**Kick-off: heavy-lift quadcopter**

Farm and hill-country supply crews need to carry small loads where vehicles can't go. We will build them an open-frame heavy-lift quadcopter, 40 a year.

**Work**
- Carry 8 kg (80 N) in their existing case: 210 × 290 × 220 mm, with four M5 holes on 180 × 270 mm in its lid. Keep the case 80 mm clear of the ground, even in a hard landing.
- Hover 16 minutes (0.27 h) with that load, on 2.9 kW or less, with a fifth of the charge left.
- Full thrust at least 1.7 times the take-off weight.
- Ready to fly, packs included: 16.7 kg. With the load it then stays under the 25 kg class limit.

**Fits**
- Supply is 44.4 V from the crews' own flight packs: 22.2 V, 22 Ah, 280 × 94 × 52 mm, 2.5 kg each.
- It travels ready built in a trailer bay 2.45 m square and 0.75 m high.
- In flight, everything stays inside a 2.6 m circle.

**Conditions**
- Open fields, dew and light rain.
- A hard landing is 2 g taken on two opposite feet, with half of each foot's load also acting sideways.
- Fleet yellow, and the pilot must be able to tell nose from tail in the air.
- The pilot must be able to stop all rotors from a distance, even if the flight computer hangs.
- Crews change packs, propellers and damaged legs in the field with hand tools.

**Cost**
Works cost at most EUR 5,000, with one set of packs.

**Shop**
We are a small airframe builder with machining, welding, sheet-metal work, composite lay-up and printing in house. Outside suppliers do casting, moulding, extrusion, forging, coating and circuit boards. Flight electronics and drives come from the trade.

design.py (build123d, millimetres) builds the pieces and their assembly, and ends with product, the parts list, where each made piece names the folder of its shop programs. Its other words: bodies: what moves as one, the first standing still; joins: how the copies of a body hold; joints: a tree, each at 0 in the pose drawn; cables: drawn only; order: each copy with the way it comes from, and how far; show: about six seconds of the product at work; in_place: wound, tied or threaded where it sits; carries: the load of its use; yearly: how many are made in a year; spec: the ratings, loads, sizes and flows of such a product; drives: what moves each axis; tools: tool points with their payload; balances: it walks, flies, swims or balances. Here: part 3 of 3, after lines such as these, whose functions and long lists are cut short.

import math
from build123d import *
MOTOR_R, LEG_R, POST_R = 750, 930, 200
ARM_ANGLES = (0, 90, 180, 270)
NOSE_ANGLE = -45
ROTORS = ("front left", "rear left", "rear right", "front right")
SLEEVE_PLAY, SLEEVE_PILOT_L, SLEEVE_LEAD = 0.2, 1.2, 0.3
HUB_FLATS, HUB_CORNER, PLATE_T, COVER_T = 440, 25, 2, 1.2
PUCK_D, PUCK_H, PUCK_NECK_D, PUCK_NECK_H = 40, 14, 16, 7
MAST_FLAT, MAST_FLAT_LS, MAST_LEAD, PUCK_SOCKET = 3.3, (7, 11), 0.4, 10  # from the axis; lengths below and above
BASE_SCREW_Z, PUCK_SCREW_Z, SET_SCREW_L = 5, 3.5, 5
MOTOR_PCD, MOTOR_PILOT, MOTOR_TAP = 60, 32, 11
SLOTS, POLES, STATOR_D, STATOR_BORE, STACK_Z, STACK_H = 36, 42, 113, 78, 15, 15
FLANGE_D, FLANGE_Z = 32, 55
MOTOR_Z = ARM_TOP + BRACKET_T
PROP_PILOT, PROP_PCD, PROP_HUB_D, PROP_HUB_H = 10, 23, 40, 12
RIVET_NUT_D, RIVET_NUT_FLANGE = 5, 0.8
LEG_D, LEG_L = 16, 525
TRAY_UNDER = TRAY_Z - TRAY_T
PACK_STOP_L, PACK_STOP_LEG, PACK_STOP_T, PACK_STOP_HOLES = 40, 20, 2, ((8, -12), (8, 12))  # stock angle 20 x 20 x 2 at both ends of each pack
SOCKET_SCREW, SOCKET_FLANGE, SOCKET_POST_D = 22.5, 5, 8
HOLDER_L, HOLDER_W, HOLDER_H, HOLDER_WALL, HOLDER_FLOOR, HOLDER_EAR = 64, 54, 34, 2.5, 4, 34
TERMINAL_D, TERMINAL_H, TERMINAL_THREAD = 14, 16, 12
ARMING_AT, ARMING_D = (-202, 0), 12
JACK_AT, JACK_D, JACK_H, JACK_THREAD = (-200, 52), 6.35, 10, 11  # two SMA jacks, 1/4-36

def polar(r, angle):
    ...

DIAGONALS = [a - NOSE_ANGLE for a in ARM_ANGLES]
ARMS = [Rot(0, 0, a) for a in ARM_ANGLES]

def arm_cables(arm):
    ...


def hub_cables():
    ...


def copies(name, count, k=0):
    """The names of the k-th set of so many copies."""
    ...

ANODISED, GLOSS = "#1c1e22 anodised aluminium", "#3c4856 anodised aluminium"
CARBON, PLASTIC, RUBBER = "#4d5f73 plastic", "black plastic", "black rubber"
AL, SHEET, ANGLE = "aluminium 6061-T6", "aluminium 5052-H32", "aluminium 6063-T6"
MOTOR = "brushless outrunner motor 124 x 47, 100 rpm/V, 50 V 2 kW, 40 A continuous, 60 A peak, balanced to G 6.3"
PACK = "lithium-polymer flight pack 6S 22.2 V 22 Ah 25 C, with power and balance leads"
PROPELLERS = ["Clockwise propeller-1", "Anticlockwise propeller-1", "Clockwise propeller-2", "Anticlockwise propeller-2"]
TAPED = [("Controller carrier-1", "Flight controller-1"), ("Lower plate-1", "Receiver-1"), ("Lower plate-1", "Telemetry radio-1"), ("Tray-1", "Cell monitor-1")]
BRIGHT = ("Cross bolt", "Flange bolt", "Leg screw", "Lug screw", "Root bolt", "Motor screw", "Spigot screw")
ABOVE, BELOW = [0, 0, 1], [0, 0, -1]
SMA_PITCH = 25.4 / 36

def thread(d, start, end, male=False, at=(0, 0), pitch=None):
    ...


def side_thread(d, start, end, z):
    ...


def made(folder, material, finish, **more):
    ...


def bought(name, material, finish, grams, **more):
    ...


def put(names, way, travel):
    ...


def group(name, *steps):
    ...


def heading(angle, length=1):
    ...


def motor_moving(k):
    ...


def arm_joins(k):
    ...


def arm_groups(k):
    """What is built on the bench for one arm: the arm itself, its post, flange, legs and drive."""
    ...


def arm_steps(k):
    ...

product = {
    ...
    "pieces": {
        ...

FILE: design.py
        "Pack mat": made("pack_mat", "rubber EPDM", RUBBER),
        "Pack stop": made("pack_stop", ANGLE, ANODISED),
        "Series link": made("series_link", "copper", "tin"),
        "Foam tape": made("foam_tape", "foam", "dark grey foam"),
        "Socket holder": made("socket_holder", "PA12", PLASTIC),
        "Board spacer": made("board_spacer", "acetal (POM)", PLASTIC),
        "Controller carrier": made("controller_carrier", "stainless steel 304", "steel"),
        # Both boards come with a protective coating, their contacts masked
        "Distribution board": made("distribution_board", "FR4", PLASTIC),
        "Regulator board": made("regulator_board", "FR4", PLASTIC),

        "Motor base": bought(MOTOR, "aluminium", ANODISED, 130, threads=[thread(5, 0, MOTOR_TAP, at=polar(MOTOR_PCD / 2, a)) for a in DIAGONALS]),
        "Motor stator": bought(MOTOR, "steel", "steel", 290),
        "Motor winding": bought(MOTOR, "copper", "copper", 140),
        "Motor bearing outer ring": bought(MOTOR, "steel", "steel", 11),
        "Motor bearing inner ring": bought(MOTOR, "steel", "steel", 5),
        "Motor shaft": bought(MOTOR, "steel", "steel", 55, threads=[thread(4, FLANGE_Z, FLANGE_Z - 12, at=polar(PROP_PCD / 2, a)) for a in DIAGONALS]),
        "Motor retainer": bought(MOTOR, "steel", "steel", 8),
        "Motor bell": bought(MOTOR, "steel", "#17181b paint", 160),  # a steel flux ring under an aluminium cap
        "Motor magnets": bought(MOTOR, "steel", "nickel", 90),  # 42 bonded neodymium magnets
        "Clockwise propeller": bought("carbon propeller 34 x 11.5 inch, clockwise, balanced to G 6.3", "carbon fibre", CARBON, 145),
        "Anticlockwise propeller": bought("carbon propeller 34 x 11.5 inch, anticlockwise, balanced to G 6.3", "carbon fibre", CARBON, 145),
        "Speed controller": bought("brushless speed controller 60 V 80 A, potted, with its phase current limit set to 60 A", "aluminium", ANODISED, 115),
        "Power plug": bought("XT90 plug 90 A", "PA6", "#f09040 plastic", 8),
        "Phase plug": bought("three-pole keyed plug 60 A", "PA6", PLASTIC, 8),
        "Signal plug": bought("JST GH latching plug, 2 poles", "PA6", PLASTIC, 1),
        "Battery pack": bought(PACK, "PVC", "#d01c28 plastic", 2460),
        "Pack end": bought(PACK, "ABS", PLASTIC, 20),
        "Pack plug": bought("QS10 anti-spark plug, 180 A continuous, 400 A peak", "PA6", "#a01820 plastic", 30),
        "Pack socket": bought("QS10 anti-spark panel socket, 180 A continuous, 400 A peak", "brass", PLASTIC, 34,
                              threads=[thread(3, HOLDER_FLOOR, HOLDER_FLOOR + SOCKET_FLANGE, at=(x, 0)) for x in (-SOCKET_SCREW, SOCKET_SCREW)]),
        "Pack strap": bought("webbing strap 25 mm with cam buckle", "fabric", "black fabric", 16, flexible=True),
        "Cell monitor": bought("cell monitor for two 6S packs, with alarm", "ABS", "#a01c18 plastic", 30),
        "Balance plug": bought("balance plug, 7 poles", "PA6", "white plastic", 3),
        "Current sensor": bought("Hall current sensor 400 A, 5 V, with a 16 mm window", "PBT", PLASTIC, 25),
        "Main terminal": bought("board terminal M6, 250 A", "brass", "tin", 19, threads=[thread(6, 0, TERMINAL_THREAD)]),
        "Main lug": bought("ring lug 16 mm2 M6, its barrel in heat-shrink sleeve", "copper", "tin", 9),
        "Terminal boot": bought("insulating boot for a 16 mm2 lug", "silicone", "black silicone", 3),
        "Arm socket": bought("XT90PW board socket 90 A", "brass", "#f09040 plastic", 10),
        "Arming button": bought("lit arming push button 12 mm, 5 V", "brass", "nickel", 8, threads=[thread(ARMING_D, 0, 10, male=True, pitch=0.75)]),
        "Arming button nut": bought("panel nut M12 x 0.75", "brass", "nickel", 1.3, threads=[thread(ARMING_D, 0, 3, pitch=0.75)]),
        "Flight controller": bought("flight controller 5 V 3 W with gyroscopes, accelerometers and barometer", "ABS", "dark grey plastic", 35),
        "Receiver": bought("radio-control diversity receiver 2.4 GHz, 5 V 0.5 W, with an open-collector switch output", "ABS", PLASTIC, 17),
        "Antenna jack": bought("right-angle SMA bulkhead jack on a coaxial lead", "brass", "gold", 4, threads=[thread(JACK_D, 0, -JACK_THREAD, male=True, pitch=SMA_PITCH)]),
        "Jack nut": bought("SMA panel nut 1/4-36", "brass", "gold", 0.4, threads=[thread(JACK_D, 0, 2, pitch=SMA_PITCH)]),
        "Antenna": bought("dipole antenna 2.4 GHz with knuckle and SMA plug", "ABS", PLASTIC, 8, threads=[thread(JACK_D, 0, PLATE_T + 3 - JACK_THREAD, pitch=SMA_PITCH)]),
        "Telemetry radio": bought("telemetry radio 868 MHz, 5 V 1 W, with whip antenna", "ABS", PLASTIC, 24),
        "Satellite puck": bought("GNSS receiver with compass, 5 V 1 W, on a CAN lead with a four-pole JST GH plug", "ABS", "#35302c plastic", 22,
                                 threads=[side_thread(3, PUCK_NECK_D / 2, MAST_FLAT + SLEEVE_PLAY / 2, PUCK_SCREW_Z)]),
        # 105 g on four of them swings at 17 Hz and sags 0.9 mm, with 8 mm free under the cover. The rotors turn at 28 to 47 Hz, and their blades pass at twice that.
        "Damper": bought("hollow silicone ball damper 13 x 10 for 6 mm holes, 30 Shore A, 0.3 N/mm", "silicone", "#4a78b8 silicone", 0.5),
        "Main grommet": bought("rubber grommet for a 76 hole", "rubber EPDM", RUBBER, 6),
        "Lead grommet": bought("rubber grommet for a 46 hole", "rubber EPDM", RUBBER, 3),
        "Feed grommet": bought("rubber grommet for a 14 hole", "rubber EPDM", RUBBER, 1),
        "Mast grommet": bought("split rubber grommet for a 10 hole", "rubber EPDM", RUBBER, 1),
        "Arm cap": bought("ribbed tube plug 45 x 22", "TPE", PLASTIC, 4),
        "Leg tip": bought("domed tube plug 16", "TPE", PLASTIC, 1),
        "Arm tie": bought("cable tie 4.8 x 200", "PA6", PLASTIC, 1, flexible=True),
        "Strut tie": bought("cable tie 4.8 x 120", "PA6", PLASTIC, 0.5, flexible=True),
        "Root tie": bought("cable tie 4.8 x 120", "PA6", PLASTIC, 0.5, flexible=True),
        "Loom sleeve": bought("braided cable sleeve 12 mm", "fabric", "black fabric", 2, flexible=True),
        "Leg bolt": bought("wing screw M3 x 22", "steel", "blackened steel", 2, threads=[thread(3, 0, -LEG_D - 6, male=True)]),
        "Wing nut": bought("wing nut M3 with nylon insert", "steel", "blackened steel", 0.8, threads=[thread(3, 0, 3.9)]),
        "Blind rivet": bought("blind rivet 4 x 8 ISO 15977", "aluminium", ANODISED, 0.5, set=True),
        "Rivet nut": bought("blind rivet nut M3", "steel", "zinc steel", 1, set=True, threads=[thread(3, RIVET_NUT_FLANGE, -7)]),
        "Leg pin": bought("spring pin 3 x 14 ISO 8752", "stainless steel", "steel", 0.5),
        "Foot pin": bought("spring pin 3 x 24 ISO 8752", "stainless steel", "steel", 0.9),
        "Mast pin": bought("spring pin 2 x 8 ISO 8752", "stainless steel", "steel", 0.1),
        "Post pin": bought("spring pin 3 x 28 ISO 8752", "stainless steel", "steel", 1),
        # Every screw in a tapped hole, rivet nut or clinch nut is set with medium thread locker, and can be undone; the nuts have nylon inserts.
        # The root bolts are drawn up to 6 N m, on faces masked from the powder.
        **{name: {"bought": standard, **({"finish": "zinc steel"} if name in BRIGHT else {})} for name, standard in {
            "Root bolt": "ISO4762 M5x60", "Root nut": "ISO7040 M5", "Root washer": "ISO7089 M5", "Spacer screw": "ISO7380 M4x10", "Cover screw": "ISO7380 M4x10",
            "Mast screw": "ISO7380 M4x35", "Cross bolt": "ISO7380 M4x35", "Cross nut": "ISO10511 M4", "Motor screw": "ISO4762 M5x16",
            "Propeller screw": "ISO7380 M4x25", "Controller screw": "ISO4762 M3x10", "Flange bolt": "ISO7380 M5x55", "Flange nut": "CLINCH M5", "Leg screw": "ISO7380 M6x16",
            "Clamp screw": "ISO4762 M3x25", "Foot pad": "FOOT 20x4", "Cargo nut": "STANDOFF M5x10", "Spigot screw": "ISO4762 M5x20", "Mast set screw": "ISO4026 M3x5",
            "Pillar screw": "TAPPING 2.9x9.5", "Socket screw": "ISO7380 M3x8", "Gear nut": "CLINCH M3", "Gear screw": "ISO4762 M3x8", "Board nut": "CLINCH M3",
            "Board screw": "ISO7380 M3x12", "Lug screw": "ISO7380 M6x12", "Pack stop nut": "CLINCH M3", "Pack stop screw": "ISO7380 M3x8"}.items()},
    },
    "bodies": {"frame": ["Lower plate-1"],
               **{f"{name} rotor": [*motor_moving(k), PROPELLERS[k], f"Propeller cap-{k + 1}", *copies("Propeller screw", 4, k)] for k, name in enumerate(ROTORS)}},
    "joins": [
        *(join for k in range(4) for join in arm_joins(k)),
        # Clinch nuts go into holes of their shank's size, and the sheet flows into their undercut, which isn't drawn
        *([c, "Lower plate-1", "press"] for c in copies("Gear nut", 4) + copies("Board nut", 8)),
        *([c, "Tray-1", "press"] for c in copies("Cargo nut", 4) + copies("Pack stop nut", 8)),
        *([c, "Lower plate-1", "snap"] for c in ("Main grommet-1", "Feed grommet-1", "Lead grommet-1")),
        ["Lead grommet-2", "Upper plate-1", "snap"], ["Lead grommet-3", "Upper plate-1", "snap"], ["Mast grommet-1", "Cover-1", "snap"],
        *([f"Foam tape-{k + 1}", c, "glue"] for k, pair in enumerate(TAPED) for c in pair),
        *([c, "Tray-1", "glue"] for c in copies("Pack mat", 2)),
        *([c, f"Battery pack-{k + 1}", "glue"] for k in range(2) for c in copies("Pack end", 2, k)),  # as the pack is sold
        *([c, f"Battery pack-{k + 1}", "tie"] for k in range(2) for c in copies("Pack strap", 2, k)),  # drawn tight round pack and tray by their cam buckles
        *([c, host, "snap"] for c in copies("Damper", 4) for host in ("Upper plate-1", "Controller carrier-1")),
        ["Mast pin-1", "Mast base-1", "press"],
        *([c, "Series link-1", "solder"] for c in copies("Pack socket", 2)),
        *([c, "Distribution board-1", "solder"] for c in copies("Main terminal", 2)),
        *([f"Terminal boot-{n}", f"Main terminal-{n}", "press"] for n in (1, 2)),
        # Plugs are held by their sprung contacts and pull out by hand
        *([f"Pack plug-{n}", f"Pack socket-{n}", "press"] for n in (1, 2)),
        *([c, "Cell monitor-1", "press"] for c in copies("Balance plug", 2)),
    ],
    # Each axis points the way its rotor turns: down for the clockwise pair
    "joints": [{"name": name, "type": "hinge", "on": "frame", "moves": f"{name} rotor", "at": [*polar(MOTOR_R, ARM_ANGLES[k]), MOTOR_Z + STACK_Z], "axis": ABOVE if k % 2 else BELOW}
               for k, name in enumerate(ROTORS)],
    # Direct drive at 0.095 N m/A: 40 A rated, 60 A peak. With the full payload a rotor hovers on 2.9 N m (66 N at 2020 rpm).
    # At full throttle the controller's 60 A limit holds it to 5.7 N m: 2830 rpm in still air, and 130 N, twice its share of the weight.
    # The speed is the overspeed limit, 3500 rpm, which a propeller reaches only where the airflow unloads it.
    # The arms' first modes, 22 to 37 Hz, lie among the working speeds; rotors balanced to G 6.3 (15 g mm) stress them by under 2 MPa there.
    "drives": [{"joint": name, "by": [f"Motor stator-{k + 1}", f"Motor magnets-{k + 1}"], "rated": 3.8, "peak": 5.7, "speed": 21000, "brake": False} for k, name in enumerate(ROTORS)],
    "tools": [{"on": "Tray-1", "at": [0, 0, TRAY_UNDER], "payload_kg": 8}],
    "balances": True,
    "carries": [{"on": ["Tray-1"], "newtons": 80}],
    # Rails
    #   Motor rail, 44.4 V (50.4 full, 36 empty): two 6S packs in series through the anti-spark sockets, whose resistors charge the rail's capacitors, then on 6 AWG to the
    #     distribution board. 66 A in hover. Full throttle is 8.4 kW by the controllers' limit: 190 A at 44.4 V, and 232 A at 36 V. Packs bear 550 A, plugs and sensor 400 A,
    #     terminals 250 A and the board 240 A. No switch or fuse lies in this rail, since its trip would drop the aircraft; the packs take up the braking current.
    #   Avionics feeds A and B, 44.4 V, 0.3 A each: from the distribution board, each through its own 2 A fuse, lead and latching plugs to its own converter.
    #   5 V A and 5 V B, 2 A each: the regulator board's two converters, to the flight controller's two supply inputs. Either alone keeps it running.
    #   Receiver's 5 V, 0.1 A: from both converters on a lead of its own, each through a switch that limits it to 0.3 A and blocks backflow.
    # Loads and signals; every signal plug latches
    #   Each motor: its 80 A speed controller, by three phase leads and the phase plug (60 A peak). No brake and no encoder: the controller reads the idle phase.
    #   Each speed controller: a 12 AWG pair with an XT90 plug at each end (17 A in hover, 58 A peak at 36 V) and a throttle lead, sleeved along the gusset's strut.
    #   Distribution board: one lead to the flight controller, with the four throttle signals and the divided rail voltage.
    #   Current sensor, satellite puck, receiver, telemetry radio and arming button: each its own lead to the flight controller, which gives all but the receiver 5 V.
    #   Receiver: two coaxial leads to its antennas, which stand out past the hub's rim, square to each other.
    #   Buzzer: on the regulator board, switched by the flight controller. Cell monitor: the two balance leads; it is the packs' only guard, as they are bare cells.
    #   Stop button: on the pilot's transmitter, outside the rotors. The receiver's switch output then grounds all four throttle lines on the distribution board, past the
    #     flight controller, and a speed controller without pulses stops. A broken stop lead stops nothing. The pack plugs isolate the aircraft for service.
    #   Arming button: it only allows arming. The rotors start on the pilot's command, once the crew stands clear.
    "cables": [*(cable for frame in ARMS for cable in arm_cables(frame)), *hub_cables()],
    "order": [
        {"put": ["Lower plate-1"]},
        put(copies("Gear nut", 4), ABOVE, 5), put(copies("Board nut", 8), BELOW, 5), put(["Main grommet-1", "Feed grommet-1", "Lead grommet-1"], ABOVE, 8),
        put("Arming button-1", BELOW, 30), put("Arming button nut-1", ABOVE, 30), put(copies("Antenna jack", 2), ABOVE, 15), put(copies("Jack nut", 2), BELOW, 12),
        put("Foam tape-2", ABOVE, 5), put("Receiver-1", ABOVE, 25), put(copies("Hub spacer", 8), ABOVE, 5), put(copies("Spacer screw", 8), BELOW, 15),
        group("distribution", {"put": ["Distribution board-1"]}, put(copies("Main terminal", 2), BELOW, 6), put(copies("Arm socket", 4), ABOVE, 6)),
        put(copies("Board spacer", 8), ABOVE, 5), put("@distribution", ABOVE, 50), put("Regulator board-1", ABOVE, 50), put(copies("Board screw", 8), ABOVE, 15),
        *(step for k in range(4) for step in arm_groups(k)),
        *(put(f"@arm {n}", ABOVE, 50) for n in (1, 2, 3, 4)),
        group("deck", {"put": ["Upper plate-1"]}, put(["Lead grommet-2", "Lead grommet-3"], ABOVE, 8), put(copies("Damper", 4), ABOVE, 12),
              put(copies("Cover pillar", 3), ABOVE, 5), put(copies("Pillar screw", 3), BELOW, 12)),
        put("@deck", ABOVE, 15), put(copies("Cover standoff", 8), ABOVE, 15),
        *(put(f"@post {n}", BELOW, 10) for n in (1, 2, 3, 4)),
        put(copies("Root washer", 12), ABOVE, 5), put(copies("Root bolt", 12), ABOVE, 65), put(copies("Root washer", 20)[12:], BELOW, 12), put(copies("Root nut", 8), BELOW, 12),
        group("socket pair", {"put": ["Series link-1"]}, put(copies("Pack socket", 2), BELOW, 15)),
        group("sockets", {"put": ["Socket holder-1"]}, put("@socket pair", ABOVE, 40), put(copies("Socket screw", 4), BELOW, 12)),
        put("@sockets", BELOW, 10), put("Current sensor-1", BELOW, 10), put(copies("Gear screw", 4), BELOW, 12),
        put(copies("Main lug", 2), BELOW, 10), put(copies("Lug screw", 2), BELOW, 15), put(copies("Terminal boot", 2), BELOW, 30),
        put("Foam tape-3", BELOW, 5), put("Telemetry radio-1", BELOW, 10), put(copies("Antenna", 2), BELOW, 10),
        group("tray", {"put": ["Tray-1"]}, put(copies("Cargo nut", 4), ABOVE, 12), put(copies("Pack stop nut", 8), BELOW, 5), put(copies("Pack mat", 2), ABOVE, 5),
              put(copies("Pack stop", 4), ABOVE, 5), put(copies("Pack stop screw", 8), ABOVE, 25), put("Foam tape-4", BELOW, 20), put("Cell monitor-1", BELOW, 20)),
        put("@tray", BELOW, 10), put(copies("Leg spigot", 4), BELOW, 20), put(copies("Spigot screw", 4), BELOW, 50),
        *(step for k in range(4) for step in arm_steps(k)),
        put("Controller carrier-1", ABOVE, 20), put("Foam tape-1", ABOVE, 5), put("Flight controller-1", ABOVE, 25),

        group("mast", {"put": ["Mast base-1"]}, put("Mast pin-1", BELOW, 8), put("Mast-1", ABOVE, 10), put("Mast set screw-1", heading(NOSE_ANGLE), 10),
              put("Satellite puck-1", ABOVE, 12), put("Mast set screw-2", heading(NOSE_ANGLE), 10)),
        group("cover", {"put": ["Cover-1"]}, put("@mast", ABOVE, 8), put("Mast foot-1", BELOW, 8), put("Mast screw-1", BELOW, 40), put("Mast grommet-1", ABOVE, 8)),
        put("@cover", ABOVE, 10), put(copies("Cover screw", 8), ABOVE, 15),
        *({"put": [f"Battery pack-{k + 1}", *copies("Pack end", 2, k)], "path": [[0, 0, PACK_STOP_LEG + 2], heading(NOSE_ANGLE, 320)]} for k in range(2)),
        {"put": copies("Pack strap", 4), "in_place": "threaded"},
        put("Balance plug-1", heading(NOSE_ANGLE - 90), 10), put("Balance plug-2", heading(NOSE_ANGLE + 90), 10), put(copies("Pack plug", 2), BELOW, 14),
        put(PROPELLERS, ABOVE, 20), put(copies("Propeller cap", 4), ABOVE, 8), put(copies("Propeller screw", 16), ABOVE, 30),
    ],
    "show": [{"move": dict(zip(ROTORS, turns)), "seconds": 1.5, "steady": k > 0}
             for k, turns in enumerate([(360, 360, 360, 360), (1440, 1440, 1440, 1440), (2880, 2160, 2880, 2160), (3600, 3600, 4320, 2880)])],
    "spec": {"grams": 16700, "size": [2190, None, 660], "volts": 44.4, "watts": 2900, "run_hours": 0.27,
             "loads": [{"on": "Motor bracket-1", "newtons": 130, "way": ABOVE}]},  # full thrust; the four arms are alike
}
